We need a gantry conveyor for circuit boards. A board runs in from the line, gets picked up and is set down on the test or coating machine to the left of ours; the same unit also has to work backwards. Customers are electronics plants that move boards by hand today. About 120 a year, built to order. It's a mid-priced product: cost matters, but it has to run every shift.

Boards are 80 to 400 mm long and 60 to 300 wide, up to 1 kg, with parts up to 25 mm tall on both faces. Edges are free of parts for 5 mm along the sides and 8 mm at the ends. The line runs at 950 mm above the floor, SMEMA rules and handshake, fixed rail on the operator's side. The neighbour fills the floor right up to our left wall. Its nest is level with our belts or up to 60 mm higher, and the board's middle must get at least 700 mm past our wall, to within 1 mm. One board every 12 seconds. A board must never drop when someone hits the stop or power or air fails. Changing board type may take ten minutes with a hex key. The operator also wants a lit, static-safe work surface in front that takes 200 N of leaning.

Keep it inside 2.3 m wide, 1.1 m deep and 2.2 m high, and under 200 kg, so that two people can roll it into place; no bolting to the floor. Single-phase 220 V, 900 W, and 6 bar shop air. We have a normal machine builder's shop: welding, turning, milling, sawing, sheet metal, printing and coating, with outside firms for castings, mouldings, extrusions, boards and gears.

# The design

**What the brief turns into**

- The outer end of travel carries a carriage of 4.6 kg, a slide of 4.7, two jaws of 1.3 together and a board of 1. That makes 11.6 kg, or 114 N (estimates until weighed).
- Pick to set-down is about 1 m. At 800 mm/s and 3 m/s² that takes 1.5 s each way. Four lift strokes of about 0.5 s and two jaw strokes of 0.3 s bring the head's cycle to some 6 s. The next board runs in meanwhile.
- The sides of a board lie on the conveyor, and both faces carry parts. Only the two ends are free to hold.

**Reaching over a neighbour that owns the floor**

| Choice | Taken | Alternative, and why it loses |
|---|---|---|
| Beam | Overhangs 1,000 mm past the left wall | A leg at the far end would stand in the neighbour's floor |
| Spine | Steel tube 80 x 60 x 5 | Aluminium of that section sags three times as much, about 1 mm |
| X drive | Toothed belt | A 20 mm screw of lead 20 needs 2,400 rpm; 1.4 m long, it is safe to about 1,300 |
| Lift | Ball screw, servo with brake | An air cylinder has two fixed heights; nests vary by 60 mm |
| Grip | Both ends of the board | Suction finds no free face; the sides are on the belts |

The posts stand 817 mm apart. With the carriage at its left stop, 891 mm beyond the left post, the spine sags F·L²(L+b)/3EI = 114 x 891² x 1,708 / (3 x 210,000 x 711,000) = 0.35 mm. Posts and brackets add to that. The sag repeats, so teaching each station takes most of it out.

The posts, 80 x 40 x 3, run down to the cabinet floor and are welded to the side walls, which take the beam's moment. The cabinet is folded sheet on a frame of 40 mm tube.

**X and lift: force needed and force given**

X needs 11.6 x 3 = 35 N plus friction. A 400 W servo of 1.27 N m, a 3:1 reducer and a 25-tooth pulley give 1.27 x 3 x 0.95 / 0.0199 = 180 N. The peak is limited to 360 N, so a belt set to 400 N a strand stays taut. A second bearing carries the pulley's free end, so the belt doesn't overhang the reducer. Two blocks run on one 20 mm rail.

The lift holds about 7 kg, or 69 N. Its 100 W servo on a lead of 10 gives 0.32 x 0.9 x 2π / 0.010 = 180 N. Downward the drive is limited to 70 N; with the weight, a trapped hand feels just under 140 N at rest. The blow of the moving slide comes on top; it must be worked out before release, and the speed cut if it can hurt. An angular-contact pair above locates the screw, and the lower bearing slides in its seat.

The stroke of 120 mm takes the jaw lips from 5 mm below the belts to 115 above. Parts hanging 25 mm under a board pass up to 30 mm over the highest nest.

**Holding a board by its ends**

Two air slide tables close along the beam. The left one runs to its stop and is the datum. The right one, at 3 bar, meets a 350 mm board after 16 of its 20 mm and presses with 170 mm² x 0.3 MPa x 0.8 = 41 N. At the tips, 101 mm below the cylinder's middle, that is 4.1 N m on a table rated for 11.

Acetal tips put a lip under the board and a nose over it, so its weight doesn't hang on friction. A pilot check valve traps the air, and the grip valve has two solenoids, so neither lost power nor lost pressure opens the jaws.

Cylinders slide along a slotted bar for length. Under 160 mm the jaw blocks move to their inner holes.

**A conveyor that changes width**

Two 5 mm belts carry the edges. The front rail is fixed. The rear one slides on two 16 mm bars, moved by two Tr16 x 4 screws that a chain keeps in step. One screw alone would leave the far end, 785 mm away, to a bush with 0.1 play in 30: up to 2.6 mm of skew. From 60 to 300 wide is 240 / 4 = 60 turns of the handwheel.

One stepper turns both belts; the rear pulley slides along a square shaft. The guides open by 4 mm over 20 at both ends, as SMEMA wants.

Only 5 mm of a board's side is free. With guides flush with the belts' edge and common cap screws, the idlers' rims would reach 6 mm in under the board and leave parts 0.5, and the screw heads 10 and leave 7. So the guides overhang the belts by 1.5, the board lies on the other 3.5, and the idlers' screws have heads 1.5 high, which end 5 mm in. Only the two tensioners keep common heads, 8.5 in but more than 28 below the belts. The pulley guards stop 26 below the belts, where 20 would touch parts; that is 3 under the returning belt, too little for a finger.

The rails are 900 long and end flush with both side walls. At 1,000 they would stand 50 mm out, and on the left the neighbour has no room for them. Both ends are cut back alike, so that caps and belt beds fit either rail. The left sensor's bracket turns its foot inward, which keeps the sensor between the rail's end and the board stop.

**Pieces for 120 machines a year**

No piece earns a mould, so most shapes come from a flat blank, a bar or a plate. The conveyor rails and the X profile have extruded sections of their own.

| Pieces | Material | Process, and what it asks |
|---|---|---|
| Cabinet skins, bench, covers | Steel DC01, 1 to 2 mm | Laser, fold, powder; inside bends of one thickness |
| Posts, spine, base, brackets, deck | Steel S235 | Saw, laser or fold, weld; vent holes in the closed base tubes |
| Electrical plate, guards, small brackets | Galvanised DX51D | Laser, some folded; no paint |
| Rails, guide caps, X profile, gripper bar | Aluminium 6063-T6 | Sawn from profile or bar, drilled where needed, lead-ins milled, anodised |
| Carriage, bearing blocks, saddle, jaw blocks, fingers | Aluminium 6061-T6 | Milled from plate |
| Idlers, collars, gripper mount | Aluminium 6061-T6 | Turned |
| Door-stay bushes, idler and pulley spacers; jaw rods | Stainless 303 | Turned; sawn and faced |
| Guide bars, square shaft | C45, hard chromed | Sawn, turned ends |
| Guide bushes, sliding pulley | Phosphor bronze | Turned; the pulley broached square |
| Finger tips, stop head | Acetal | Laser-cut; turned |

Motors, drives, guides, screws, belts, cylinders, valves, sensors, lamp, feet and casters are bought.

**Cables, air and the stop**

Leads climb inside the right post and enter the beam through its back. One cable chain follows the carriage and a second one the slide. The stop button opens safe torque off at both servo drives and drops two contactors. The lift's brake closes, the air is dumped and the grip stays shut. The filter regulator hangs outside the back panel, where its bowl drains clear of the electrics.

**Putting it together, and getting back in**

1. Weld cabinet, posts and deck as one frame; coat it; set the rivet nuts.
2. Fit feet, casters and doors; bring the wired electrical plate in from behind.
3. Build both rails complete and lower them in. The rear supports float on their screws and are tightened with the rear rail run up to them, so the frame needs no machining.
4. Fit bench and beam, then belt drive, carriage and lift.
5. Lay the beam's cables and close beam and column. The column's front cover can't go on once the slide hangs before it.
6. Fit slide and gripper with their covers, then lamp and back panel; test earthing and stop, teach the stations.

The back panel comes off for service. Endless belts pass out through the gap at the motor once the shaft coupling slides back.

**Check against the brief**

One need is missed: people aren't kept out of the head's path. The interlocked guards required below before release aren't in the model yet.

| Target | Verdict |
|---|---|
| Boards 80–400 x 60–300 | Met: 70–470 x 50–350 |
| Parts 25 mm tall | Met: inside the free edges 26 below at the pulley guards and 28 or more elsewhere, 31 above under the jaw blocks |
| Free edges 5 and 8 mm | Met: at the ends lips take 6.5; at the sides belts take 3.5, idlers 4.5 and their screws 5 |
| Belts at 950 | Met: feet adjust from 883 to 950 |
| 700 mm past the wall | Met: 870 on the buffer, 810 in work |
| Nest 0 to 60 higher | Height met: lips go from 5 below the belts to 115 above. The nest must leave room for them, 3 thick and 6.5 in under each end; the buyer has yet to confirm that |
| Within 1 mm | To be tested |
| 12 s a board | About 6 s for the head; to be tested |
| Every shift, and backwards too | Belts and head run both ways, with a sensor at each end of the conveyor; to be tested, and the life of belts, guides and cable chains to be calculated |
| No dropped board | To be tested, with power and air cut |
| Changeover in 10 minutes | To be tested |
| Bench, 200 N | To be tested |
| Lit, static-safe bench | A lamp hangs over it and its dissipative mat is earthed; to be measured |
| SMEMA, fixed rail in front | Lead-ins and handshake sockets are there; to be tested in a line |
| 2.3 x 1.1 x 2.2 m | Met without the guards: under 2.0 wide at rest with the coiled cord, and under 2.15 with the head at its left stop, where the gripper passes the beam's end; 0.99 deep; 1.91 high with belts at 950 |
| Under 200 kg, rolled by two people | 160 estimated without the guards, on four casters once the feet are wound up; to be weighed and tried |
| No floor bolts | Without the guards, centre of mass about 210 mm inside the feet with the head far left; to be tested with them on |
| 220 V, 900 W | Not shown: 4.1 A x 220 V = 902 VA with everything at rated load, so no slack. X needs 35 N plus friction of its 180, so its drive's limit must come down; then to be tested |
| 6 bar air | Met: works at 5 |
| Mid price | Not costed; parts and hours must be priced first |

Trade-offs, with what stays open besides the missing guards:

- The casters sit 95 mm inside the feet, so the machine is less steady on them and the head should be parked at the right before rolling. Left free, it could run out to the left on a slope, so an M5 screw through a lug on the beam pulls the carriage against its right buffer. The lug, 50 x 3, isn't shown to stand the X drive's peak: across its two screw holes that gives 360 N x 38.5 / 61.5 mm³ = 225 MPa, where S235 yields at 235, and the screw's pull against the buffer adds to it. The lug must become thicker. In work the screw is kept in the beam beside the lug. To be tilt-tested with the guards on.
- The cord and the air tube leave through the right wall near the floor and need about 50 mm there. The rails end flush with that wall, so the line's rails must reach across this room to meet them. We still have to ask the buyer whether they can; if not, gland and air inlet must move to the back.
- The posts are only 40 mm deep in the direction in which the head bends them. How much that adds to the sag is yet to be calculated; if it endangers the 1 mm, they need thicker walls.
- The spine's rail threads are drilled from its own X rail, so the two stay a pair.
- Boards under 92 mm wide need both fingers of a jaw on one side of its block.
- X has no holding brake, and its path isn't fenced. With up to 360 N it can hurt, so before release the whole path needs guards interlocked with the stop monitor, within the size, the 200 kg and the tipping margin, and the beam's buttons and screen must stay in reach outside them; each line's risk assessment must settle how they meet the neighbour.

design.py (build123d, millimetres) builds the pieces and their assembly, and ends with product, the parts list, where each made piece names the folder of its shop programs. Its other words: bodies: what moves as one, the first standing still; joins: how the copies of a body hold; joints: a tree, each at 0 in the pose drawn; stops: copies that meet at the end of a range; loops: pins that close a linkage; couples: gears, screws, belts and cables; cables: drawn only; order: each copy with the way it comes from, and how far; show: about six seconds of the product at work; along: threaded on before the wire is fixed; slings: cloth or cord fast to two bodies; carries: the load of its use; yearly: how many are made in a year; spec: the ratings, loads, sizes and flows of such a product; drives: what moves each axis; tools: tool points with their payload; unit: two parts of one bought reducer or screw. Part 1 of 5:

FILE: design.py
"""Board pick-and-place gantry on a linking conveyor."""

import math
from contextlib import contextmanager
from functools import cache

from build123d import *


# Holes by screw size
PITCH = {3: 0.5, 4: 0.7, 5: 0.8, 6: 1, 8: 1.25, 16: 2}
CLEAR = {3: 3.4, 4: 4.5, 5: 5.5, 6: 6.6, 8: 9}
LOOSE = {4: 5.5, 5: 7}  # clearance holes that span a weldment or a long row
COUNTERBORE = {3: 6, 4: 7.5, 5: 9.5}
CLINCH, CLINCH_BODY = {3: 4.2, 4: 5.4, 5: 6.4}, {3: (6.3, 1.5), 4: (7.9, 2), 5: (8.7, 2)}
RIVET_NUT, RIVET_NUT_L = {4: 6, 5: 7, 6: 9, 8: 11}, {4: 10, 5: 10, 6: 14, 8: 14}  # hole, and length as set
GROMMET, STUD = 14, 5
LEAD_IN, TIGHT = 0.4, 0.01  # a bearing seat is M7
EDGE_BREAK = (0.2, 0.5)  # cut edges of steel panels are deburred by brushing before bending and coating; drawn square
DOWEL, DOWEL_L, DOWEL_TIGHT, DOWEL_SLIP = 4, 16, 3.98, 4.02  # ISO 2338, and its reamed holes

# Cabinet. Datum: the middle of its front bottom edge
CAB_W, CAB_D, CAB_H, CAB_Z = 900, 720, 680, 75
SKIN, THIN, STILE = 1.5, 1.2, 35
SIDE_FRAME, SIDE_WINDOW_Z, INSET_LAP = 45, (45, 645), 12
HALF = CAB_W / 2
INSIDE, OPENING = HALF - SKIN, HALF - STILE
TUBE, TUBE_WALL, TUBE_R = 40, 2, 4  # base frame
FLOOR_TOP = TUBE + THIN
BASE_LONG, BASE_SHORT = 2 * INSIDE - 3, CAB_D - 2 * SKIN - 2 * TUBE
SILL_H, SILL_D, HEADER_H, HEADER_D = 47, 40, 33, 20
DOOR_W, DOOR_H, DOOR_D, DOOR_GAP = 411, 596, 18, 2
PIVOT_IN, PIVOT_Y = 10, 9.5
PIVOT_X, DOOR_Z = OPENING - DOOR_GAP - PIVOT_IN, SILL_H + DOOR_GAP + DOOR_H / 2
HANDLE_X, HANDLE_W, HANDLE_H = 52, 46, 105
DOOR_STUD, SILL_STUD, BACK_STUD = (-60, PIVOT_Y), (320, 30), (-200, 80)  # earth
DOOR_OPEN, STAY_ON_DOOR, STAY_ON_SILL = 100, (-150, 10.5), (223, 30)
STAY_T, STAY_Z, STAY_PIN, STAY_EYE, STAY_JOURNAL = 2, SILL_H + 4.2, 8, 8.4, 2.4
CATCH_X, CATCH_HOLES = 40, [(-15, 29), (15, 29)]
CORNER_T, FOOT_X, FOOT_Y, FOOT_H = 6, 390, 68, 164  # the feet raise the belts from 883 to 950
FEET = [(x, y) for y in (FOOT_Y, CAB_D - FOOT_Y) for x in (-FOOT_X, FOOT_X)]
CASTER_IN = 95
CASTER_HOLES = [(x, y) for x in (-23, 23) for y in (-23, 23)]
CORD_AT, AIR_AT, COIL_AT, PLUG_AT = (105, 80), (56, 85), (482, 92, 50), (395, 135)
SWITCH_AT = [(-325, 48), (-292, 48)]
BACK_SCREWS = [(x, z) for x in (TUBE / 2 - INSIDE, INSIDE - TUBE / 2) for z in (80, 340, 600)]
FAN_AT, FAN_PITCH = (-250, 540), 82.5
SOCKET_AT, SOCKET_PITCH = [(240, 120), (310, 120)], 28
AIR_UNIT_AT, AIR_UNIT_HOLES, DUMP_VALVE_AT = (230, 380), [(-28, 0), (28, 0)], (150, 380)  # outside the back panel
AIR_GROMMETS = [(310, AIR_UNIT_AT[1]), (100, DUMP_VALVE_AT[1]), (185, DUMP_VALVE_AT[1] + 50)]  # air out, air in and the two leads
TOP_WINDOW_AT, TOP_WINDOW = (100, 90), (110, 36, 12)

# Electrical plate. Datum: the middle of its front bottom edge
PANEL_Y, PANEL_W, PANEL_H, PANEL_T = 330, 560, 632, 2
PANEL_SCREWS = [(-220, 16), (220, 16)]
PANEL_SLOTS = [(x, 610) for x, _ in PANEL_SCREWS]
DIN_Z, DUCT_Z, DIN_X, DIN_L = (90, 530), (180, 410), -40, 440
DIN_SCREWS_X = (-205, 0, 205)
DRIVE_Z, DRIVE_X, STEP_DRIVER_X = 295, (-220, -160), -100
RELAY_BOARD_AT, RELAY_BOARD = (20, 295), (100, 70, 1.6)
RELAY_BOARD_HOLES = [(x, y) for x in (-45, 45) for y in (-30, 30)]
STOP_VALVE_AT, EARTH_AT, LUG_T = (235, 330), (190, 30), 0.8
VALVE_HOLES, TERMINAL_HOLES = [(0, -15), (0, 15)], [(0, -33), (0, 33)]
DIN_SCREWS = [(DIN_X + x, z) for z in DIN_Z for x in DIN_SCREWS_X]
DUCT_SCREWS = [(DIN_X + x, z) for z in DUCT_Z for x in DIN_SCREWS_X]
DRIVE_SCREWS = [(x, DRIVE_Z + z) for x in DRIVE_X for z in (-78, 78)] + [(STEP_DRIVER_X, DRIVE_Z + z) for z in (-56, 56)]
PANEL_NUTS = DIN_SCREWS + DUCT_SCREWS + DRIVE_SCREWS

# Conveyor body, bench, posts and lamp. Datum: the middle of the cabinet's front top edge
CHEEK_T, DECK_T = 2, 3
BETWEEN = HALF - CHEEK_T
WALL_FRONT, WALL_REAR, DECK_Z, BOX_TOP = 173, 655, 15, 110
BENCH_TOP, BENCH_NOSE, NOSE_H, APRON_H, MAT_T = 130, -210, 18, 80, 2
NOSE_R, NOSE_RETURN = 15, 45
BENCH_SCREW_X, BENCH_SCREWS_Z = 432, (55, 90)
RIB_H, RIB_STUD, MAT_LEAD = 32, (-20, -17), (-80, 40)
POST_W, POST_D, POST_H, POST_WALL, ARM_WALL, POST_R = 80, 40, 1090, 3, 2, 5
POST_FRONT, POST_REAR = CAB_D - SKIN - POST_D, CAB_D - SKIN
POST_X, POST_Y = INSIDE - POST_W / 2, POST_REAR - POST_D / 2
POST_SLOT, POST_OUTLET = (26, 58, 13), (10, 501)
POST_INLET = (0, -185)
ARM_L = 606
LAMP_Y, LAMP_L = 125, 624
LAMP_BAR, LAMP_BAR_WALL, LAMP_BAR_R, LAMP_BAR_L = 30, 2, 3, 894
LAMP_BAR_SCREWS, LAMP_SCREWS, LAMP_FEED_X = (-22, 22), (-200, 200), 270
LAMP_BAR_HOLES = [(x + u, 0) for x in (-POST_X, POST_X) for u in LAMP_BAR_SCREWS]
BENCH_SCREWS = [(x, z) for x in (-BENCH_SCREW_X, BENCH_SCREW_X) for z in BENCH_SCREWS_Z]
SPARE_HOLES = [(x, 80) for x in (312, 323, 341)]
CHAIN_COVER_SCREWS = [(x, z) for x in (-390, 390) for z in (25, 85)]
BRACKET_H, BRACKET_L, BRACKET_T, GUSSET_T = 214, 185, 6, 5
BRACKET_BOLTS = [(x, z) for x in (-22, 22) for z in (-199, -60)]
SPINE_BOLTS = [(x, y) for x in (-18, 18) for y in (18, 62)]

# Conveyor. Datum: the middle of a rail's inner face, level with the top of the belt
FRONT_RAIL_Y, TRANSFER_Z = 210, CAB_Z + 808
WIDTH, WIDTH_MIN, WIDTH_MAX, CAP_LIP = 170, 50, 350, 3  # the lip keeps idlers and their screws within 5 of the board's edge
RAIL_L, RAIL_W, RAIL_TOP, RAIL_BOTTOM = 900, 22, 0.3, -28  # flush with the side walls
CAP_T, CAP_RAMP, CAP_SCREWS = 6, (2.5, 4.3), [(x, -6.5) for x in range(-430, 431, 215)]
ENTRY_L, ENTRY_W = 20, 4  # IPC-SMEMA-9851 asks a lead-in of 3 at 30 degrees or less
RAIL_SCREWS, RAIL_SCREW_Z = [(x, -5) for x in (-340, -110, 110, 340)], -11
BED_L, BED_W, BED_H, BED_SCREWS_X = 848, 6, 10, (-400, -150, 150, 400)
BELT_W, BELT_T, BELT_Y = 5, 1.5, 4
IDLER_D, DRIVE_D = 20, 40
DRIVE_AT = (215, -70)
END_IDLERS = [(x, -BELT_T - IDLER_D / 2) for x in (-438, 438)]
TENSIONER, WRAP_IDLER, TENSIONER_NUT_T = (196, -33), (234, -33), 5
TENSIONER_NUT_H = 10  # passes over the sleeve retainer
CARRIER_T, CARRIER_HALF, CARRIER_BOTTOM = 10, 365, -106
CROSS_Z, LEAD_X, BAR_X, BAR_D, LEAD_D, LEAD_PITCH = -86, 335, 285, 16, 16, 4
LEADS, BARS = [(-LEAD_X, CROSS_Z), (LEAD_X, CROSS_Z)], [(-BAR_X, CROSS_Z), (BAR_X, CROSS_Z)]
NUT_SCREWS = [(x + u, z) for x, z in LEADS for u in (-18, 18)]
PULLEY_L, PULLEY_SET_SCREW = 14, 10.5
PHOTO_SENSOR_HOLES = [(13, -21), (13, -46)]
BAR_SEAT, BAR_SINK, BUSH_L, BUSH_D, COLLAR_L = BAR_D + 0.03, 6, 30, 22, 10
BAR_L = WALL_REAR - 2 - FRONT_RAIL_Y + BAR_SINK
BAR_SUPPORT_T, BAR_SUPPORT_HOLES = 12, [(-15, 0), (15, 0)]
BAR_SUPPORT_SCREWS = [(x + u, z + v) for x, z in BARS for u, v in BAR_SUPPORT_HOLES]
FLOATING_SEAT, FLOATING_Y = 22.02, FRONT_RAIL_Y - 2  # the front bearings of the width screws slide in the carrier
SPACER_AT, SPACER_L = [(x, z) for x in (-310, 310) for z in (-42, -62)], FRONT_RAIL_Y - CARRIER_T - WALL_FRONT
FLAT, CIRCLIP_Z = 0.5, (-11.3, -10)
GUARD_GAP, GUARD_HOLES, SLEEVE_RETAINER_HOLES = 8.5, [(-29, 0), (29, 0)], [(0, -23), (0, 23)]
SQUARE, SHAFT_FROM, SHAFT_JOURNAL, HOUSING_T, HOUSING_PITCH = 10, 50, 18, 10, 44
SHAFT_L, SLEEVE_SQUARE = WALL_REAR + DECK_T - FRONT_RAIL_Y - SHAFT_FROM, SQUARE + 0.15
SHAFT_FLAT, COUPLING_SCREWS = 10, [(0, 4), (0, 21)]
STEPPER_PITCH = 47.14  # NEMA 23 face
STOP_X, STOP_Y, STOP_Z, STOP_STROKE, STOP_HOLES = -405, 16, -45, 35, [(-11.5, -100), (-11.5, -57)]
SENSORS_X, SENSOR_HOLES_X = (-446, -364, 430), (-22, -12)
SENSOR_SCREWS = [(x + (u if k else SKIN - u), -5) for k, x in enumerate(SENSORS_X) for u in SENSOR_HOLES_X]  # the left bracket's foot turns inward
SENSOR_NECK_Y, SENSOR_NECK_L, SENSOR_WING_Y, SENSOR_WING_Z = (2, 11), 18, (8, 27), (-52, -10)  # the bracket's bend and the wing that carries the sensor
STOP_TUBES, PICK_LEAD = [(STOP_X + 25, z) for z in (-95, -60)], (SENSORS_X[1] + 7.5, -95)
SENSOR_LEADS = [(-405, -95), PICK_LEAD, (405, -95)]
HANDWHEEL_D, SPROCKET_Y = 76, 684

# Beam. Datum: the spine's front bottom edge, in the cabinet's middle
BEAM_Y, BEAM_Z, BEAM_LEFT = 510, CAB_Z + 1126, -1450
SPINE_W, SPINE_H, SPINE_WALL, SPINE_R = 80, 60, 5, 8
SPINE_X = (BEAM_LEFT + THIN, HALF - THIN)
END_LUG_T, END_LUG_SCREW, SPINE_CAP_SCREWS = 4, (-12, 160), [(12, 46), (58, 22)]
X_RAIL, X_RAIL_Z, PROFILE_T = (-1400, 10), 37, 9
X_RAIL_HOLES = [(X_RAIL[0] + 15 + 60 * k, X_RAIL_Z) for k in range(24)]
X_RAIL_BORE = 6  # an EGR20 rail has holes of 6, counterbored 9.5 x 8.5
COVER_FRONT, COVER_BOTTOM, COVER_TOP, COVER_LIP = -25, 63, 199, 30
COVER_REAR = SPINE_W + THIN
COVER_SLOT, COVER_SLOT_TOP = (-1388, -8), 99
COVER_SEAM = -320  # two lengths, welded and ground flush, for a brake of 1250
STAYS = [(-1446, 60), (110, 60), (418, 60)]
STAY_HOLES = [(18, -10), (18, 10)]
FASCIA_SCREWS = [(x, z) for x in (18, 225, 438) for z in (17, 47)]
PARK_AT, PARK_LUG_T, PARK_KEPT = (-5, 108), 3, (50, 32)  # the lock's thread in the carriage's side, and its screw's place on the beam in work
BEAM_BACK_T, BEAM_BACK_SCREWS = 2, [(x, 45) for x in range(-1420, 431, 185)]
BEAM_WINDOW_AT, BEAM_WINDOW = (388, 88), (44, 42, 10)
START_AT, SCREEN_AT, E_STOP_AT = (82, 142), (229, 140), (369, 142)
SCREEN_W, SCREEN_H = 142, 88
X_PULLEY_D, X_TEETH, X_BELT_W, X_BELT_T = 38.6, 25, 15, 1.7  # HTD 5M
X_BELT_Y, X_BELT_Z, X_DRIVE, X_IDLER = 14, 99, 32, -1375
DRIVE_FOOT_HOLES = [(-25, X_BELT_Y), (25, X_BELT_Y)]
SUPPORT_Y, SUPPORT_SCREWS, SUPPORT_DOWELS = (-14, -4), [(-15, 6), (15, 6)], [(-6, 6), (6, 6)]
FORK_HOLES, FORK_GAP, FORK_FLOOR, FORK_TAIL, PIN_D = [(-46, 19), (-30, 19)], 22, 12, -56, 10
RETURN_BORE, RETURN_GAP, SPACER_D = 19, 8, 12.8  # between the return pulley's bearings; spacers touch only the inner rings
TENSION_X, TENSION_SCREW, TENSION_HOLES = -65, (9.5, 6), [(0, 21), (0, 34)]
NIP_HOLES = [(29.5, 30), (29.5, 42)]
X_SENSORS = (-1290, -300, -60)  # the end switches trip 45 before the buffers; the head stops in 28 at rated force
X_CHAIN_FIXED, X_CHAIN_LOOP, X_CHAIN_R, X_CHAIN_Y, X_CHAIN = -680, -880, 38, 58, (34, 20)
TRAY_X, SPINE_EARTH = (-1400, -640), (320, 50)
STAY_SCREWS = [(x + u, y + v) for x, y in STAYS for u, v in STAY_HOLES]
TRAY_SCREWS = [(TRAY_X[0] + 6, X_CHAIN_Y)]
X_CHAIN_SCREWS = [(X_CHAIN_FIXED + 12, X_CHAIN_Y + y) for y in (-8, 8)]
X_SENSOR_SCREWS = [(x + u, 24) for x in X_SENSORS for u in (-9, 9)]
REDUCER_Y, BUFFER_AT, BUFFER_L = 36, (4, 8), 15
HEAD_X, HEAD_X_MIN, HEAD_X_MAX = -312, -1300, -50

# Head. Datum: the middle of the carriage plate's rear bottom edge
HEAD_Y, HEAD_Z = 473, CAB_Z + 1050
COLUMN_HALF, COLUMN_H, COLUMN_FRONT, PLATE_T, END_T = 51, 362, -85.5, 10, 10
X_BLOCK_Z = BEAM_Z + X_RAIL_Z - HEAD_Z
X_BLOCK_HOLES = [(x, X_BLOCK_Z + z) for x in (-44, 14) for z in (-16, 16)]  # beside the lift's rails, where a key reaches them
ARM_Z, ARM_HALF, ARM_NECK, ARM_HOLES_X = 149, 35, (16, 32), (-10, 10)
CLAMP_HOLES = [(x, y) for x in (-22, 22) for y in (-12, 12)]
Z_SCREW_Y, Z_LEAD, Z_UP, Z_DOWN = -45, 10, 60, 60  # on its buffers the lift leaves a finger's gap under the jaw rods
Z_RAIL_X, Z_RAIL_W, Z_RAIL = 29, 15, (66, 256)  # the rails' cut ends stay clear of the bearing blocks
Z_RAIL_HOLES = [Z_RAIL[0] + 10 + 40 * k for k in range(5)]
SADDLE_Z, SADDLE_H, SADDLE_Y, Z_BLOCK_SINK = 165, 60, (-64, -26), 21.3
Z_BLOCK_HOLES = [(s * Z_RAIL_X + x, z) for s in (-1, 1) for x in (-12.5, 12.5) for z in (-12.5, 12.5)]
SLIDE_HOLES = [(x, z) for x in (-46, 46) for z in (-24, 0, 24)]
LOWER_BLOCK, UPPER_BLOCK, MOTOR_PLATE = (48, 60), (258, 278), (312, 322)
BEARING_FLOAT = 1  # room under the ball screw's lower bearing
NIP = 0.1  # what a clamp or retainer squeezes
BEARING_TOP = UPPER_BLOCK[1] + NIP
SHELF_HOLES_X, SHELF_DOWELS_X, RETAINER_HOLES = (-26, 26), (-16, 16), [(-20, 0), (20, 0)]
Z_SENSORS, Z_SENSOR_LEAD = (77, 243), (0, 168)  # the lower switch trips between the pick height and the buffers
LEAD_WAY_X, LEAD_WAY_W, LEAD_WAY_D, LEAD_WAY_Z, LEAD_WINDOW_Z = -39, 12, 6, (162, 300), (284, 300)
LEAD_COVER_SCREWS = [(-20, 200), (-20, 250)]
SLIDE_Y, SLIDE_Z, HEAD_FRONT = -92, (28, 216), -159.5
FOOT_HOLES = [(x, SLIDE_Y - 5) for x in (-42, 14, 42)]
LID_HOLES = [(x, SLIDE_Y - 5) for x in (-30, 30)]
HEAD_COVER_Z = (50, 128)
COLUMN_SIDE_HOLES = [(y, z) for y in (-68, -40) for z in (END_T / 2, COLUMN_H - END_T / 2)]
COLUMN_FRONT_HOLES = [(x, z) for x in (-30, 30) for z in (END_T / 2, COLUMN_H - END_T / 2)]
Z_CHAIN_X, Z_CHAIN_R, Z_CHAIN_FIXED, Z_CHAIN_MOVING, Z_CHAIN_LOOP, Z_CHAIN = 7, 28, 315, 258, 425, (22, 14)
Z_CHAIN_FIXED_HOLES = [(Z_CHAIN_X + x, Z_CHAIN_FIXED - 12) for x in (-4.5, 4.5)]
Z_CHAIN_MOVING_HOLES = [(Z_CHAIN_X + x, Z_CHAIN_MOVING - 12) for x in (-4.5, 4.5)]
LID_Y = HEAD_FRONT + 1
ARM_REACH, CHAIN_BRACKET_H, CLAMP_Y = 68, 64, BEAM_Y + X_BELT_Y - HEAD_Y
CHAIN_BRACKET_HOLES = [(0, BEAM_Y + y - HEAD_Y - ARM_REACH) for _, y in X_CHAIN_SCREWS]
SHELF_SCREWS = [(x, (a + b) / 2) for a, b in ((0, END_T), LOWER_BLOCK, UPPER_BLOCK, MOTOR_PLATE, (COLUMN_H - END_T, COLUMN_H)) for x in SHELF_HOLES_X]
SHELF_DOWELS = [(x, (a + b) / 2) for a, b in (LOWER_BLOCK, UPPER_BLOCK, MOTOR_PLATE) for x in SHELF_DOWELS_X]
Z_RAIL_SCREWS = [(x, z) for x in (-Z_RAIL_X, Z_RAIL_X) for z in Z_RAIL_HOLES]
Z_SENSOR_SCREWS = [(0, z + v) for z in Z_SENSORS for v in (-9, 9)]
Z_BUFFERS = [(-31, 0), (31, 0)]
Z_MOTOR_HOLES = [(s * 23 * math.cos(math.pi / 4), s * 23 * math.sin(math.pi / 4)) for s in (-1, 1)]
BALL_NUT_HOLES = [(16 * math.cos(math.radians(a)), 16 * math.sin(math.radians(a))) for a in (30, 150, 210, 330)]
GRIP_VALVE_AT, HEAD_TERMINAL_AT = (26, 125), (-20, 130)
MOUNT_AT, MOUNT_H, MOUNT_PCD = (-20, -128), 46, 40
MOUNT_SEAT, MOUNT_DOWEL = 28, [(0, MOUNT_PCD / 2)]
FOOT_GLAND_AT = (-24, -23)

# Gripper. Datum: the middle of the bar's top face
GRIP_AHEAD, GRIP_BAR, GRIP_BAR_L, GRIP_PLATE_L = 42, 30, 580, 320
GRIP_PLATE_SCREWS, CYLINDER_PLATE_SCREWS = (-140, -60, 60, 140), (105, 221)
CHECK_VALVE_X, CHECK_VALVE_HOLES = -80, [(-30, 0), (30, 0)]
REGULATOR_X, REGULATOR_HOLES = 65, [(-17, 0), (17, 0)]
CYLINDER_X, CYLINDER_Z, CYLINDER_W, CYLINDER_H, JAW_STROKE = (112, 178), -48, 46, 20, 20
CYLINDER_HOLES = [(x, y) for x in (8, 58) for y in (-18, 18)]
TABLE_X, TABLE_Z, TABLE_PITCH = (132, 208), -68, 44  # the jaw block has a second place on the table, for short boards
JAW_X, ROD_D, ROD_L, ROD_Z, ROD_PITCH = 198, 8, 324, -89, 18
JAW_BLOCK_L, JAW_HEAD_T, JAW_NECK_Y, JAW_SCREWS = 38, 10, (-35, -19), [(-14, -10), (-14, 10)]
FINGER_Y, FINGER_T, TIP_SCREW_Z = 42, 12, -42
TIP_SEAT, TIP_T, LIP_Z, LIP_FLAT = 1, 6, -18, 5
SLIT_W, SLIT_Z = 2.5, (-27, 11)
BOARD_SENSOR_AT, SENSOR_ARM_T = (FOOT_GLAND_AT[0], -66), 2  # over the middle of the narrowest board
SENSOR_ARM_SCREWS = [(BOARD_SENSOR_AT[0] + x, 0) for x in (-7, 7)]


# Features. Points across an axis are (y, z) for X, (x, z) for Y and (x, y) for Z.

def across(axis, level):
    """The sketch plane across an axis, at that coordinate."""
    return {"X": Plane.YZ.offset(level), "Y": Plane.XZ.offset(-level), "Z": Plane.XY.offset(level)}[axis]


def point(axis, at, level):
    return {"X": (level, *at), "Y": (at[0], level, at[1]), "Z": (*at, level)}[axis]


def way(word):
    return tuple((1 if word[0] == "+" else -1) * (word[1] == a) for a in "XYZ")


def around(centre, points):
    return [(centre[0] + u, centre[1] + v) for u, v in points]


def square(pitch, centre=(0, 0)):
    return around(centre, [(u * pitch / 2, v * pitch / 2) for u in (-1, 1) for v in (-1, 1)])


def circle_of(pcd, angles=(45, 135, 225, 315), centre=(0, 0)):
    return around(centre, [(pcd / 2 * math.cos(math.radians(a)), pcd / 2 * math.sin(math.radians(a))) for a in angles])


def both(half):
    return (-half, half)


def corners(u, v):
    return [(u[0], v[0]), (u[1], v[0]), (u[1], v[1]), (u[0], v[1])]


def outline(points):
    """A sketch through corners (u, v) or (u, v, radius)."""
    if sum(a[0] * b[1] - b[0] * a[1] for a, b in zip(points, points[1:] + points[:1])) < 0:
        points = points[::-1]
    with BuildSketch() as sketch:
        Polygon(*[p[:2] for p in points], align=None)
        for u, v, radius in (p for p in points if len(p) == 3):
            fillet(sketch.vertices().sort_by_distance((u, v, 0))[0], radius)
    return sketch.sketch


def pull(axis, sketch, span, mode=Mode.ADD):
    extrude(across(axis, min(span)) * sketch, amount=abs(span[1] - span[0]), dir=way("+" + axis), mode=mode)


def prism(axis, points, span, mode=Mode.ADD):
    pull(axis, outline(points), span, mode)


def slab(x, y, z, mode=Mode.ADD):
    prism("Z", corners(x, y), z, mode)


def pad(axis, centres, w, h, radius, span, mode=Mode.ADD):
    """Rectangles with round corners; slots where the radius is half the width."""
    with BuildSketch() as sketch:
        with Locations(*centres):
            if radius >= min(w, h) / 2:
                SlotOverall(max(w, h), min(w, h), rotation=0 if w > h else 90)
            elif radius:
                RectangleRounded(w, h, radius)
            else:
                Rectangle(w, h)
    pull(axis, sketch.sketch, span, mode)


def window(axis, centres, w, h, radius, span):
    pad(axis, centres, w, h, radius, span, Mode.SUBTRACT)


def boss(axis, centres, d, span, mode=Mode.ADD):
    with BuildSketch() as sketch:
        with Locations(*centres):
            Circle(d / 2)
    pull(axis, sketch.sketch, span, mode)


def holes(axis, centres, d, span):
    boss(axis, centres, d, span, Mode.SUBTRACT)


def hexagon(flats, span, mode=Mode.ADD):
    with BuildSketch() as sketch:
        RegularPolygon(flats / 2, 6, major_radius=False)
    pull("Z", sketch.sketch, span, mode)


def turned(profile, mode=Mode.ADD, plane=Plane.XY):
    """Revolves (diameter, height) corners about the plane's normal."""
    section = plane.location * (Plane.XZ * outline([(p[0] / 2, *p[1:]) for p in profile]))
    revolve(section, Axis(plane.origin, plane.z_dir), mode=mode)


def sunk(axis, centres, face, inward, profile):
    """Holes of that profile, measured from a face into the piece."""
    for at in centres:
        turned(profile, Mode.SUBTRACT, Plane(point(axis, at, face), z_dir=way(("+" if inward > 0 else "-") + axis)))


def tapped(axis, centres, m, face, depth):
    """Blind threads; the core hole goes two pitches deeper and ends in the drill's point."""
    core, full = m - PITCH[m], abs(depth) + 2 * PITCH[m]
    sunk(axis, centres, face, depth, [(0, 0), (m, 0), (m, abs(depth)), (core, abs(depth)), (core, full), (0, full + 0.3 * core)])


def dowelled(axis, centres, face, inward):
    """Blind reamed holes that grip half of a dowel; the pilot goes deeper and ends in the drill's point."""
    core, depth = DOWEL - 0.2, DOWEL_L / 2 + 0.5
    sunk(axis, centres, face, inward, [(0, 0), (DOWEL_TIGHT, 0), (DOWEL_TIGHT, depth), (core, depth), (core, depth + 1), (0, depth + 1 + 0.3 * core)])


def counterbored(axis, centres, m, span, depth):
    holes(axis, centres, CLEAR[m], span)
    holes(axis, centres, COUNTERBORE[m], (span[0], span[0] + math.copysign(depth, span[1] - span[0])))


def seat(axis, centres, d, face, depth):
    """A bored seat with its lead-in."""
    sunk(axis, centres, face, depth, [(0, 0), (d + 2 * LEAD_IN, 0), (d, LEAD_IN), (d, abs(depth)), (0, abs(depth))])


def sleeve(outer, inner, span, edge=0.3):
    a, b = span
    turned([(inner, a), (outer - 2 * edge, a), (outer, a + edge), (outer, b - edge), (outer - 2 * edge, b), (inner, b)])


def fold(axis, line, t, span):
    """Bent sheet, lying to the left of the line; the inside radius is one thickness."""
    path = [Vector(*p) for p in line]
    runs = [(b - a).normalized() for a, b in zip(path, path[1:])]
    near, far = [], []
    for p, a, b in zip(path, runs[:1] + runs, runs + runs[-1:]):
        q = p + Vector(-a.Y - b.Y, a.X + b.X) * (t / (1 + a.dot(b)))
        turn = a.cross(b).Z
        radii = ((), ()) if abs(turn) < 1e-9 else ((2 * t,), (t,)) if turn > 0 else ((t,), (2 * t,))
        near.append((p.X, p.Y, *radii[0]))
        far.append((q.X, q.Y, *radii[1]))
    prism(axis, near + far[::-1], span)


def box_tube(axis, centre, w, h, wall, radius, span):
    pad(axis, [centre], w, h, radius, span)
    window(axis, [centre], w - 2 * wall, h - 2 * wall, max(radius - wall, 0), span)


def wrap(wheels, grow):
    """The area inside a loop that runs anticlockwise round wheels (u, v, radius); a negative radius presses from outside."""
    rims = [(Vector(u, v), r + grow) for u, v, r in wheels]
    runs = []
    for (a, ra), (b, rb) in zip(rims, rims[1:] + rims[:1]):
        along, lean = (b - a).normalized(), (ra - rb) / (b - a).length
        out = along * lean + Vector(along.Y, -along.X) * math.sqrt(1 - lean * lean)
        runs.append((a + out * ra, b + out * rb))
    with BuildSketch() as sketch:
        with BuildLine():
            for (a, b), (c, _) in zip(runs, runs[1:] + runs[:1]):
                Line(a, b)
                TangentArc(b, c, tangent=b - a)
        make_face()
    return sketch.sketch


def band(wheels, t, span, mode=Mode.ADD):
    pull("Y", wrap(wheels, t) - wrap(wheels, 0), span, mode)


O = [(0, 0)]


# Cabinet

def frame_tube(length):
    with BuildPart() as p:
        box_tube("X", (0, 0), TUBE, TUBE, TUBE_WALL, TUBE_R, both(length / 2))
        holes("Z", O, 5, (-TUBE, 0))  # vent
    return p.part


@cache
def make_base_tube_long():
    return frame_tube(BASE_LONG)


@cache
def make_base_tube_short():
    return frame_tube(BASE_SHORT)


@cache
def make_corner_plate():
    """Carries one foot and one caster under the base frame."""
    with BuildPart() as p:
        prism("Z", [(*c, 5) for c in corners((-CASTER_IN - 35, 40), (-50, 35))], both(CORNER_T / 2))
        holes("Z", O, 17, both(CORNER_T))
        holes("Z", around((-CASTER_IN, 0), CASTER_HOLES), 6, both(CORNER_T))
    return p.part


def side_panel(right):
    rear = CAB_D / 2 if right else -CAB_D / 2
    with BuildPart() as p:
        fold("Z", [(-STILE, -CAB_D / 2), (0, -CAB_D / 2), (0, CAB_D / 2), (-STILE, CAB_D / 2)], SKIN, (0, CAB_H))
        holes("Y", [(x - HALF, z) for x, z in BACK_SCREWS if x > 0], 7, (rear, rear / 2))
        window("X", [(0, sum(SIDE_WINDOW_Z) / 2)], CAB_D - 2 * SIDE_FRAME, SIDE_WINDOW_Z[1] - SIDE_WINDOW_Z[0], 2, both(SKIN))
    return p.part


@cache
def make_side_panel_left():
    return side_panel(right=False)


@cache
def make_side_panel_right():
    return side_panel(right=True)


def side_inset(right):
    """The recessed field of a side wall, welded behind its frame."""
    sheet = both(THIN / 2)
    with BuildPart() as p:
        prism("X", corners((SIDE_FRAME - INSET_LAP, POST_FRONT), (FLOOR_TOP, SIDE_WINDOW_Z[1] + INSET_LAP)), sheet)
        if right:
            holes("X", [CORD_AT], 16.4, sheet)
            holes("X", [AIR_AT], 12.4, sheet)
    return p.part


@cache
def make_side_inset_left():
    return side_inset(right=False)


@cache
def make_side_inset_right():
    return side_inset(right=True)


def cabinet_plan(front, rear):
    """The room between the side panels, clear of their bends."""
    side = [(INSIDE - 3, front), (INSIDE, front + 3), (INSIDE, rear - 3), (INSIDE - 3, rear)]
    return side + [(-x, y) for x, y in side[::-1]]


@cache
def make_cabinet_floor():
    with BuildPart() as p:
        prism("Z", cabinet_plan(SKIN, CAB_D - SKIN), (0, THIN))
        holes("Z", around((0, PANEL_Y), PANEL_SCREWS), CLINCH[5], (0, THIN))
        holes("Z", FEET, 22, (0, THIN))
    return p.part


@cache
def make_door_sill():
    with BuildPart() as p:
        fold("X", [(SILL_D, SILL_H), (0, SILL_H), (0, 0)], SKIN, both(OPENING))
        holes("Z", [(x, PIVOT_Y) for x in both(PIVOT_X)], 4.4, (SILL_H - SKIN, SILL_H))
        for x in both(CATCH_X):
            holes("Z", around((x, 0), CATCH_HOLES), CLINCH[3], (SILL_H - SKIN, SILL_H))
        holes("Z", [(x, y) for half, y in (SILL_STUD, STAY_ON_SILL) for x in both(half)], STUD, (SILL_H - SKIN, SILL_H))
    return p.part


@cache
def make_cabinet_top():
    """Reaches back to the electrical plate, which its rear flange holds; behind that the deck is the roof."""
    top, wing = (-SKIN, 0), PANEL_Y - 2 * SKIN
    with BuildPart() as p:
        fold("X", [(PANEL_Y, -40), (PANEL_Y, 0), (0, 0), (0, -HEADER_H), (HEADER_D, -HEADER_H)], SKIN, both(OPENING))
        prism("Z", cabinet_plan(2 * SKIN, wing), top)
        holes("Z", [(x, PIVOT_Y) for x in both(PIVOT_X)], 4.4, (-HEADER_H, SKIN - HEADER_H))
        holes("Y", around((0, FLOOR_TOP - CAB_H), PANEL_SLOTS), CLINCH[5], (wing, PANEL_Y))
        window("Z", [TOP_WINDOW_AT], *TOP_WINDOW, top)  # cables into the bench
    return p.part


@cache
def make_back_panel():
    """Carries the air unit outside, where its bowl drains clear of the electrics. Comes off for service"""
    sheet = (0, THIN)
    with BuildPart() as p:
        pad("Y", [(0, CAB_H / 2 - THIN)], CAB_W - 20, CAB_H - 2 * THIN, 3, sheet)
        fold("X", [(THIN, CAB_H - 20), (THIN, CAB_H), (-15, CAB_H)], THIN, both(INSIDE - POST_W - 4))
        holes("Y", BACK_SCREWS, LOOSE[4], sheet)
        holes("Y", square(FAN_PITCH, FAN_AT), CLEAR[4], sheet)
        holes("Y", [BACK_STUD], STUD, sheet)
        holes("Y", around(AIR_UNIT_AT, AIR_UNIT_HOLES), CLINCH[4], sheet)
        holes("Y", around(DUMP_VALVE_AT, VALVE_HOLES), CLINCH[3], sheet)
        holes("Y", AIR_GROMMETS, GROMMET, sheet)
        window("Y", around(FAN_AT, [(0, z) for z in range(-30, 31, 10)]), 64, 5, 2.5, sheet)
        window("Y", [(x, z) for x in (-90, 0, 90) for z in range(90, 151, 12)], 70, 5, 2.5, sheet)
        holes("Y", SOCKET_AT, 27, sheet)
        holes("Y", [q for at in SOCKET_AT for q in square(SOCKET_PITCH, at)[::3]], CLEAR[3], sheet)
    return p.part


@cache
def make_door():
    """A shallow pan, alike at top and bottom, so that one shape hangs on either side. Origin: on the front face, ahead of the pivot line."""
    free, edge = PIVOT_IN - DOOR_W, 2 * THIN
    with BuildPart() as p:
        fold("Z", [(free, DOOR_D), (free, 0), (PIVOT_IN, 0), (PIVOT_IN, DOOR_D)], THIN, both(DOOR_H / 2 - edge))
        fold("X", [(DOOR_D, DOOR_H / 2), (0, DOOR_H / 2), (0, -DOOR_H / 2), (DOOR_D, -DOOR_H / 2)], THIN, (free + edge, PIVOT_IN - edge))
        holes("Z", [(0, PIVOT_Y)], CLINCH[5], both(DOOR_H))
        holes("Z", [DOOR_STUD, STAY_ON_DOOR], STUD, both(DOOR_H))
        window("Y", [(HANDLE_X - PIVOT_X, 0)], HANDLE_W - 8, HANDLE_H - 8, 3, (0, THIN))
    return p.part


def stay_line(swing):
    """From the right door's stay stud to the sill's, with the door open so far."""
    stud = Vector(STAY_ON_DOOR[0], STAY_ON_DOOR[1] - PIVOT_Y).rotate(Axis.Z, swing)
    return Vector(*STAY_ON_SILL) - Vector(PIVOT_X, PIVOT_Y) - stud


@cache
def make_door_stay():
    """Hinged on the door; the end of its slot meets the bush on the sill and stops the door"""
    near, far, sheet = stay_line(0).length - 6, stay_line(DOOR_OPEN).length - (STAY_EYE - STAY_PIN) / 2, (0, STAY_T)
    with BuildPart() as p:
        pad("Z", [(far / 2 + 1, 0)], far + 18, 16, 8, sheet)
        holes("Z", O, STAY_EYE, sheet)
        window("Z", [((near + far) / 2, 0)], far - near + STAY_EYE, STAY_EYE, STAY_EYE / 2, sheet)
    return p.part


def stay_bush(collar):
    """Origin: under the stay."""
    with BuildPart() as p:
        turned([(5.2, -collar), (14, -collar), (14, 0), (STAY_PIN, 0), (STAY_PIN, STAY_JOURNAL - 0.3), (STAY_PIN - 0.6, STAY_JOURNAL), (5.2, STAY_JOURNAL)])
    return p.part


@cache
def make_door_bush():
    return stay_bush(STAY_Z - SILL_H - DOOR_GAP - THIN)


@cache
def make_sill_bush():
    return stay_bush(STAY_Z - SILL_H)


@cache
def make_electrical_plate():
    """Stands on the floor behind the doors, and comes out through the back"""
    web = (0, PANEL_T)
    with BuildPart() as p:
        fold("X", [(20, PANEL_H), (0, PANEL_H), (0, 0), (28, 0)], PANEL_T, both(PANEL_W / 2))
        holes("Z", PANEL_SCREWS, LOOSE[5], web)
        window("Y", PANEL_SLOTS, LOOSE[5], 10, LOOSE[5] / 2, web)
        holes("Y", PANEL_NUTS, CLINCH[4], web)
        holes("Y", around(STOP_VALVE_AT, VALVE_HOLES) + around(RELAY_BOARD_AT, RELAY_BOARD_HOLES), CLINCH[3], web)
        holes("Y", [EARTH_AT], STUD, web)
    return p.part


@cache
def make_relay_board():
    """Relays for the lift's brake and the two line handshakes"""
    w, h, t = RELAY_BOARD
    with BuildPart() as p:
        slab(both(w / 2), both(h / 2), (0, t))
        holes("Z", RELAY_BOARD_HOLES, 3.2, (0, t))
    return p.part


# Conveyor body, bench, posts and lamp bar

def on_wall(points):
    """Conveyor points, as heights above the cabinet."""
    return around((0, TRANSFER_Z - CAB_Z - CAB_H), points)


def housing_holes(centres):
    return [(x + u, z) for x, z in centres for u in both(HOUSING_PITCH / 2)]


@cache
def make_deck():
    front, rear = (WALL_FRONT - DECK_T, WALL_FRONT), (WALL_REAR, WALL_REAR + DECK_T)
    under, lid = DECK_Z - DECK_T, BOX_TOP - DECK_T
    with BuildPart() as p:
        fold("X", [(front[0], BENCH_TOP - SKIN), (front[0], under), (rear[1], under), (rear[1], lid), (POST_REAR, lid)], DECK_T, both(BETWEEN))
        window("Z", [(x, POST_Y) for x in both(POST_X)], POST_W + 2, POST_D, 0, (lid, BOX_TOP))
        holes("Y", on_wall(LEADS + [DRIVE_AT]), 18, rear)
        holes("Y", on_wall(housing_holes(LEADS + [DRIVE_AT])), CLINCH[4], rear)
        holes("Y", on_wall(BAR_SUPPORT_SCREWS), LOOSE[5], rear)
        window("Y", [(202, 84)], 50, 12, 2, rear)
        holes("Y", SPARE_HOLES, 5, rear)
        holes("Y", on_wall(LEADS), 24, front)
        window("Y", [(DRIVE_AT[0], BENCH_TOP)], 62, 204, 4, front)  # for the belt motor
        holes("Y", on_wall(SPACER_AT), CLEAR[5], front)
        holes("Y", BENCH_SCREWS, LOOSE[5], front)
        holes("Y", on_wall(SENSOR_LEADS + STOP_TUBES), GROMMET, front)
    return p.part


@cache
def make_deck_cheek():
    with BuildPart() as p:
        prism("X", [(WALL_FRONT - DECK_T, 0), (POST_FRONT + POST_R / 2, 0), (POST_FRONT + POST_R / 2, BOX_TOP), (WALL_REAR, BOX_TOP, 6), (WALL_REAR, DECK_Z, 3), (WALL_FRONT - DECK_T, DECK_Z)], both(CHEEK_T / 2))
    return p.part


def mitre(keep_below):
    """Cuts the corner between post and lamp arm; the origin lies where their middle lines meet."""
    far = POST_D if keep_below else -POST_D
    prism("X", [(-POST_D, -POST_D), (POST_D, POST_D), (-far, far)], both(POST_W), Mode.SUBTRACT)


def post(side):
    """Runs down to the cabinet's floor, so that the side wall takes the beam's moment."""
    deck, front, rear = POST_D / 2 - POST_H, (-POST_D / 2, 0), (0, POST_D / 2)
    covers = around((0, deck), CHAIN_COVER_SCREWS) + around((0, deck - CAB_H), BACK_SCREWS)
    with BuildPart() as p:
        box_tube("Z", (0, 0), POST_W, POST_D, POST_WALL, POST_R, (deck - CAB_H + FLOOR_TOP, POST_D / 2))
        mitre(keep_below=True)
        holes("Y", around((0, deck + BEAM_Z - CAB_Z - CAB_H), BRACKET_BOLTS), RIVET_NUT[8], front)
        holes("Y", [(x - side * POST_X, z) for x, z in covers if x * side > 0], RIVET_NUT[4], rear)
        if side > 0:
            window("Y", around((0, deck), [POST_INLET, POST_OUTLET]), *POST_SLOT, front)
    return p.part


@cache
def make_post_left():
    return post(-1)


@cache
def make_post_right():
    return post(1)


@cache
def make_lamp_arm():
    under = (-POST_D / 2, 0)
    with BuildPart() as p:
        box_tube("Y", (0, 0), POST_W, POST_D, ARM_WALL, POST_R, (POST_D / 2 - ARM_L, POST_D / 2))
        mitre(keep_below=False)
        holes("Z", [(x, LAMP_Y - POST_Y) for x in LAMP_BAR_SCREWS], RIVET_NUT[5], under)
        holes("Z", [(0, LAMP_Y - POST_Y)], 20, under)
    return p.part


@cache
def make_arm_cap():
    with BuildPart() as p:
        pad("Y", O, POST_W, POST_D, POST_R, (-2, 0))
        holes("Y", O, 6, (-2, 0))
    return p.part


@cache
def make_lamp_bar():
    """Origin: the middle of its top face."""
    top, under = (-LAMP_BAR_WALL, 0), (-LAMP_BAR, LAMP_BAR_WALL - LAMP_BAR)
    with BuildPart() as p:
        box_tube("X", (0, -LAMP_BAR / 2), LAMP_BAR, LAMP_BAR, LAMP_BAR_WALL, LAMP_BAR_R, both(LAMP_BAR_L / 2))
        holes("Z", LAMP_BAR_HOLES, LOOSE[5], top)
        holes("Z", LAMP_BAR_HOLES, 12, under)
        holes("Z", [(x, 0) for x in LAMP_SCREWS], CLEAR[4], under)
        holes("Z", [(x, 0) for x in LAMP_SCREWS], 10, top)
        holes("Z", [(POST_X, 0)], GROMMET, top)
        holes("Z", [(LAMP_FEED_X, 0)], 14, under)
    return p.part


@cache
def make_chain_cover():
    """Closes the rear box"""
    with BuildPart() as p:
        pad("Y", [(0, BOX_TOP / 2 + 0.5)], 2 * POST_X, BOX_TOP - 1, 3, (0, THIN))
        holes("Y", CHAIN_COVER_SCREWS, LOOSE[4], (0, THIN))
    return p.part


def bench_plan(half, front, rear):
    return [(-half, rear), (-half, front, NOSE_R - 3), (half, front, NOSE_R - 3), (half, rear)]


@cache
def make_bench_top():
    with BuildPart() as p:
        fold("X", [(WALL_FRONT, 0), (BENCH_NOSE, 0), (BENCH_NOSE, -NOSE_H)], SKIN, both(HALF - NOSE_RETURN))
        prism("Z", bench_plan(BETWEEN, BENCH_NOSE + 2 * SKIN, WALL_FRONT), (-SKIN, 0))
        holes("Z", [MAT_LEAD], 10, (-SKIN, 0))
    return p.part


@cache
def make_bench_rib():
    """Halves the top's span"""
    with BuildPart() as p:
        fold("X", [(20, 0), (0, 0), (0, SKIN - RIB_H), (-18, SKIN - RIB_H)], SKIN, both(BETWEEN))
        holes("Y", [RIB_STUD], STUD, (0, SKIN))
    return p.part


@cache
def make_bench_apron():
    with BuildPart() as p:
        fold("X", [(BENCH_NOSE + SKIN, BENCH_TOP - NOSE_H), (0, APRON_H), (0, 0)], SKIN, both(BETWEEN))
        fillet(p.faces().sort_by(Axis.Y)[0].edges().sort_by(SortBy.LENGTH)[:2], NOSE_R - 1)
        holes("Y", on_wall(LEADS[1:]), GROMMET, (0, SKIN))
        window("Y", SWITCH_AT, 28.4, 22.4, 0, (0, SKIN))
    return p.part


def bench_cheek(side):
    """Its tip is bent round to form the bench's corner."""
    wall, nose, low = WALL_FRONT - DECK_T, BENCH_NOSE + SKIN - CHEEK_T, BENCH_TOP - NOSE_H - 2.5
    tip = nose + NOSE_R + 1
    with BuildPart() as p:
        fold("Z", [(0, 0), (0, wall), (-30, wall)], CHEEK_T, (DECK_Z + 1, BENCH_TOP - 2))
        prism("X", [(0, 0), (wall, 0), (wall, DECK_Z - 2), (wall - 6, DECK_Z - 2), (wall - 6, DECK_Z + 1), (wall - 4, DECK_Z + 1), (wall - 4, BENCH_TOP),
                    (tip, BENCH_TOP), (tip, low), (0, APRON_H)], (-CHEEK_T, 0))
        prism("Z", [(0, tip), (0, nose, NOSE_R), (-NOSE_RETURN, nose), (-NOSE_RETURN, nose + CHEEK_T), (-CHEEK_T, nose + CHEEK_T, NOSE_R - CHEEK_T), (-CHEEK_T, tip)], (low, BENCH_TOP))
        holes("Y", [(BENCH_SCREW_X - HALF, z) for z in BENCH_SCREWS_Z], CLINCH[5], (wall - CHEEK_T, wall))
        if side < 0:
            mirror(about=Plane.YZ, mode=Mode.REPLACE)
    return p.part


@cache
def make_bench_cheek_left():
    return bench_cheek(-1)


@cache
def make_bench_cheek_right():
    return bench_cheek(1)


@cache
def make_mat():
    """Static-dissipative rubber."""
    with BuildPart() as p:
        prism("Z", bench_plan(HALF - 3, BENCH_NOSE + 4, WALL_FRONT - 4), (0, MAT_T))
    return p.part


# Conveyor

RAIL_SECTION = [(0, RAIL_BOTTOM), (0, -20), (-2, -20), (-2, -17), (0, -17), (0, RAIL_TOP), (-12, RAIL_TOP), (-12, -3), (-10.5, -3), (-10.5, -7.5),
                (-19.5, -7.5), (-19.5, -3), (-18, -3), (-18, RAIL_TOP), (-RAIL_W, RAIL_TOP), (-RAIL_W, -14.5), (-20, -14.5), (-20, -10.5), (-15, -10.5),
                (-15, -25), (-20, -25), (-20, -21), (-RAIL_W, -21), (-RAIL_W, RAIL_BOTTOM)]
CAP_TOP = RAIL_TOP + CAP_T
CAP_SECTION = [(CAP_LIP, RAIL_TOP), (CAP_LIP, CAP_TOP - CAP_RAMP[1]), (CAP_LIP - CAP_RAMP[0], CAP_TOP), (CAP_LIP - RAIL_W, CAP_TOP), (CAP_LIP - RAIL_W, RAIL_TOP)]
ENTRIES = [[(s * (RAIL_L / 2 - ENTRY_L), CAP_LIP), (s * RAIL_L / 2, CAP_LIP - ENTRY_W)] for s in (-1, 1)]
BED_Z = -BELT_T - BED_H / 2


def entries():
    """Tapers both ends of what stands beside the board."""
    for start, end in ENTRIES:
        prism("Z", [start, end, (end[0], start[1])], (-BELT_T, CAP_TOP), Mode.SUBTRACT)


def conveyor_rail(sensors):
    with BuildPart() as p:
        prism("X", RAIL_SECTION, both(RAIL_L / 2))
        entries()
        counterbored("Z", RAIL_SCREWS, 4, (RAIL_TOP, RAIL_BOTTOM), RAIL_TOP - RAIL_SCREW_Z)
        tapped("Z", CAP_SCREWS, 4, RAIL_TOP, -11.5)
        tapped("Y", END_IDLERS, 5, 0, -11)
        tapped("Y", [(x, BED_Z) for x in BED_SCREWS_X], 3, 0, -7)
        tapped("Z", sensors, 3, RAIL_BOTTOM, 8)
    return p.part


@cache
def make_front_rail():
    return conveyor_rail(SENSOR_SCREWS)


@cache
def make_rear_rail():
    return conveyor_rail(())


@cache
def make_guide_cap():
    """Guides the board's edge, and is earthed through its screws; the ramp leads a board in from above."""
    with BuildPart() as p:
        prism("X", CAP_SECTION, both(RAIL_L / 2))
        entries()
        sunk("Z", CAP_SCREWS, CAP_TOP, -1, [(0, 0), (9, 0), (CLEAR[4], 2.25), (CLEAR[4], CAP_T), (0, CAP_T)])
    return p.part


@cache
def make_belt_bed():
    with BuildPart() as p:
        slab(both(BED_L / 2), (0, BED_W), both(BED_H / 2))
        sunk("Y", [(x, 0) for x in BED_SCREWS_X], BED_W, -1, [(0, 0), (6.8, 0), (CLEAR[3], 1.7), (CLEAR[3], BED_W), (0, BED_W)])
    return p.part

def carrier_outline(left_end):
    low, web = CARRIER_BOTTOM, -54
    return [(-CARRIER_HALF, RAIL_BOTTOM), *left_end, (-240, low, 6), (-240, web, 8), (178, web, 8), (178, low, 6), (CARRIER_HALF, low, 6), (CARRIER_HALF, RAIL_BOTTOM)]


def carrier_holes(plate):
    tapped("Z", [(x, sum(plate) / 2) for x, _ in RAIL_SCREWS], 4, RAIL_BOTTOM, -10)
    holes("Y", [WRAP_IDLER], 5, plate)
    holes("Y", around(DRIVE_AT, GUARD_HOLES), 4, plate)
    window("Y", [TENSIONER], 16, CLEAR[5], CLEAR[5] / 2, plate)


@cache
def make_front_carrier():
    """Holds the fixed rail, the belt motor and the board stop; its bores give the bars and the width screws their line"""
    plate, ear = (-CARRIER_T, 0), STOP_X - 18
    with BuildPart() as p:
        prism("Y", carrier_outline([(-CARRIER_HALF, -48, 7), (ear, -48, 4), (ear, CARRIER_BOTTOM, 4)]), plate)
        carrier_holes(plate)
        seat("Y", LEADS, FLOATING_SEAT, -CARRIER_T, CARRIER_T)
        seat("Y", BARS, BAR_SEAT, 0, -BAR_SINK)
        holes("Y", BARS, CLEAR[6], plate)
        holes("Y", SPACER_AT, CLEAR[5], plate)
        seat("Y", [DRIVE_AT], 38.2, -CARRIER_T, CARRIER_T)  # NEMA 23 pilot
        holes("Y", square(STEPPER_PITCH, DRIVE_AT), 4, plate)
        holes("Y", around((STOP_X, 0), STOP_HOLES), 3, plate)
        holes("Y", STOP_TUBES + [PICK_LEAD], 8, plate)
    return p.part


@cache
def make_rear_carrier():
    plate = (0, CARRIER_T)
    with BuildPart() as p:
        prism("Y", carrier_outline([(-CARRIER_HALF, CARRIER_BOTTOM, 6)]), plate)
        carrier_holes(plate)
        seat("Y", LEADS, 26.1, CARRIER_T, -CARRIER_T)
        holes("Y", NUT_SCREWS + around(DRIVE_AT, SLEEVE_RETAINER_HOLES), 4, plate)
        seat("Y", BARS, BUSH_D, CARRIER_T, -CARRIER_T)
        seat("Y", [DRIVE_AT], 32 - TIGHT, CARRIER_T, -7)  # bearing 6804
        holes("Y", [DRIVE_AT], 28, plate)
    return p.part


@cache
def make_carrier_spacer():
    with BuildPart() as p:
        sleeve(12, 5 - PITCH[5], (0, SPACER_L))
        for span in ((0, 11.5), (SPACER_L - 11.5, SPACER_L)):
            holes("Z", O, 5, span)
    return p.part


@cache
def make_pulley_guard():
    """Keeps fingers out of the nips at a drive pulley and its two idlers"""
    (x, z), sheet = DRIVE_AT, both(SKIN / 2)
    with BuildPart() as p:
        pad("Y", [(x - 3, z + 8)], 80, 72, 4, sheet)  # up to 26 below the belts, clear of parts under the board
        holes("Y", [DRIVE_AT], 25, sheet)
        holes("Y", [WRAP_IDLER], 10.5, sheet)
        window("Y", [TENSIONER], 21, 10.5, 5.25, sheet)
        holes("Y", around(DRIVE_AT, GUARD_HOLES), CLEAR[4], sheet)
    return p.part


@cache
def make_guard_spacer():
    with BuildPart() as p:
        turned(corners((CLEAR[4], 9), (0, GUARD_GAP)))
    return p.part


@cache
def make_sleeve_retainer():
    with BuildPart() as p:
        pad("Z", O, 40, 60, 12, (0, 2))
        holes("Z", O, 29, (0, 2))
        holes("Z", SLEEVE_RETAINER_HOLES, CLEAR[4], (0, 2))
    return p.part


def belt_groove(d):
    """The rim of an edge-belt pulley, from the rail outward."""
    a, b = BELT_Y - BELT_W / 2 - 0.2, BELT_Y + BELT_W / 2 + 0.2
    return [(d + 2, a - 0.8), (d + 2, a), (d, a), (d, b), (d + 2, b), (d + 2, b + 0.8)]


@cache
def make_idler():
    """Takes a 625 bearing against a shoulder."""
    with BuildPart() as p:
        turned([(14, 0.5), *belt_groove(IDLER_D), (16.6, 7.5), (16 - TIGHT, 7.2), (16 - TIGHT, 1.5), (14, 1.5)])
    return p.part


@cache
def make_idler_spacer():
    with BuildPart() as p:
        turned(corners((5.2, 8), (0, 1.5)))
    return p.part


@cache
def make_tensioner_nut():
    """Slides along under the rail, which keeps it from turning"""
    top = RAIL_BOTTOM - TENSIONER[1] - 0.3
    with BuildPart() as p:
        prism("Y", [(*c, 1.5) for c in corners(both(10), (top - TENSIONER_NUT_H, top))], both(TENSIONER_NUT_T / 2))
        holes("Y", O, 5, both(TENSIONER_NUT_T / 2))
    return p.part


@cache
def make_drive_pulley():
    with BuildPart() as p:
        turned([(8, 0.5), *belt_groove(DRIVE_D), (22, 7.5), (22, PULLEY_L - 0.5), (21, PULLEY_L), (8, PULLEY_L)])
        holes("Y", [(0, PULLEY_SET_SCREW)], 4, (0, -12))
    return p.part


@cache
def make_sleeve_pulley():
    """Slides along the square shaft; its groove is for a circlip DIN 471, 20 x 1.2"""
    journal, (far, near) = 20 + TIGHT, CIRCLIP_Z
    with BuildPart() as p:
        turned([(0, -14), (19, -14), (journal, -13.5), (journal, far), (19, far), (19, near), (journal, near), (journal, -3), (23, -3), (23, 0.5),
                *belt_groove(DRIVE_D), (0, 7.5)])
        window("Z", O, SLEEVE_SQUARE, SLEEVE_SQUARE, 0, both(15))
    return p.part


@cache
def make_square_shaft():
    """The coupling slides back on its long journal, and both endless belts pass out through the gap at the motor"""
    with BuildPart() as p:
        slab(both(SQUARE / 2), both(SQUARE / 2), (0, SHAFT_L - 1))
        turned([(0, -SHAFT_JOURNAL), (7, -SHAFT_JOURNAL), (8, 0.5 - SHAFT_JOURNAL), (8, 0), (0, 0)])
        turned([(0, SHAFT_L - 1), (9.6, SHAFT_L - 1), (9.6, SHAFT_L), (8, SHAFT_L), (8, SHAFT_L + 8.5), (7, SHAFT_L + 9), (0, SHAFT_L + 9)])
        slab(both(SQUARE / 2), (-SQUARE / 2, FLAT - 4), (-SHAFT_JOURNAL, SHAFT_FLAT - SHAFT_JOURNAL), Mode.SUBTRACT)
    return p.part


@cache
def make_bearing_housing():
    """For a 608 or a 6900 bearing. It floats on its screws, which are tightened with the rear rail run up to it"""
    with BuildPart() as p:
        pad("Z", O, 58, 32, 10, (0, HOUSING_T))
        seat("Z", O, 22 - TIGHT, 0, 7)
        holes("Z", O, 18, (0, HOUSING_T))
        holes("Z", housing_holes(O), LOOSE[4], (0, HOUSING_T))
    return p.part


@cache
def make_guide_bar():
    with BuildPart() as p:
        sleeve(BAR_D, 0, (0, BAR_L), 0.5)
        tapped("Z", O, 6, 0, 15)
    return p.part


@cache
def make_bar_support():
    """Slides on the bar's free end up to the rear wall, and is tightened there like the bearing housings"""
    with BuildPart() as p:
        pad("Z", O, 42, 26, 6, (0, BAR_SUPPORT_T))
        seat("Z", O, BAR_SEAT, BAR_SUPPORT_T, -BAR_SUPPORT_T)
        holes("Z", BAR_SUPPORT_HOLES, 5, (0, BAR_SUPPORT_T))
    return p.part


@cache
def make_guide_bush():
    tight, bore = BUSH_D + 0.06, BAR_D + 0.1
    with BuildPart() as p:
        turned([(bore, 0.4), (bore + 0.8, 0), (tight - 1, 0), (tight, 0.5), (tight, CARRIER_T), (27, CARRIER_T), (27, BUSH_L - 0.5), (26, BUSH_L), (bore, BUSH_L)])
    return p.part


@cache
def make_stop_collar():
    with BuildPart() as p:
        sleeve(27, BAR_D + 0.1, both(COLLAR_L / 2), 0.5)
        holes("Y", O, 5, (0, -14))
    return p.part


@cache
def make_stop_head():
    with BuildPart() as p:
        sleeve(12, 0, (0, 15), 0.5)
        tapped("Z", O, 5, 0, 10.5)
    return p.part
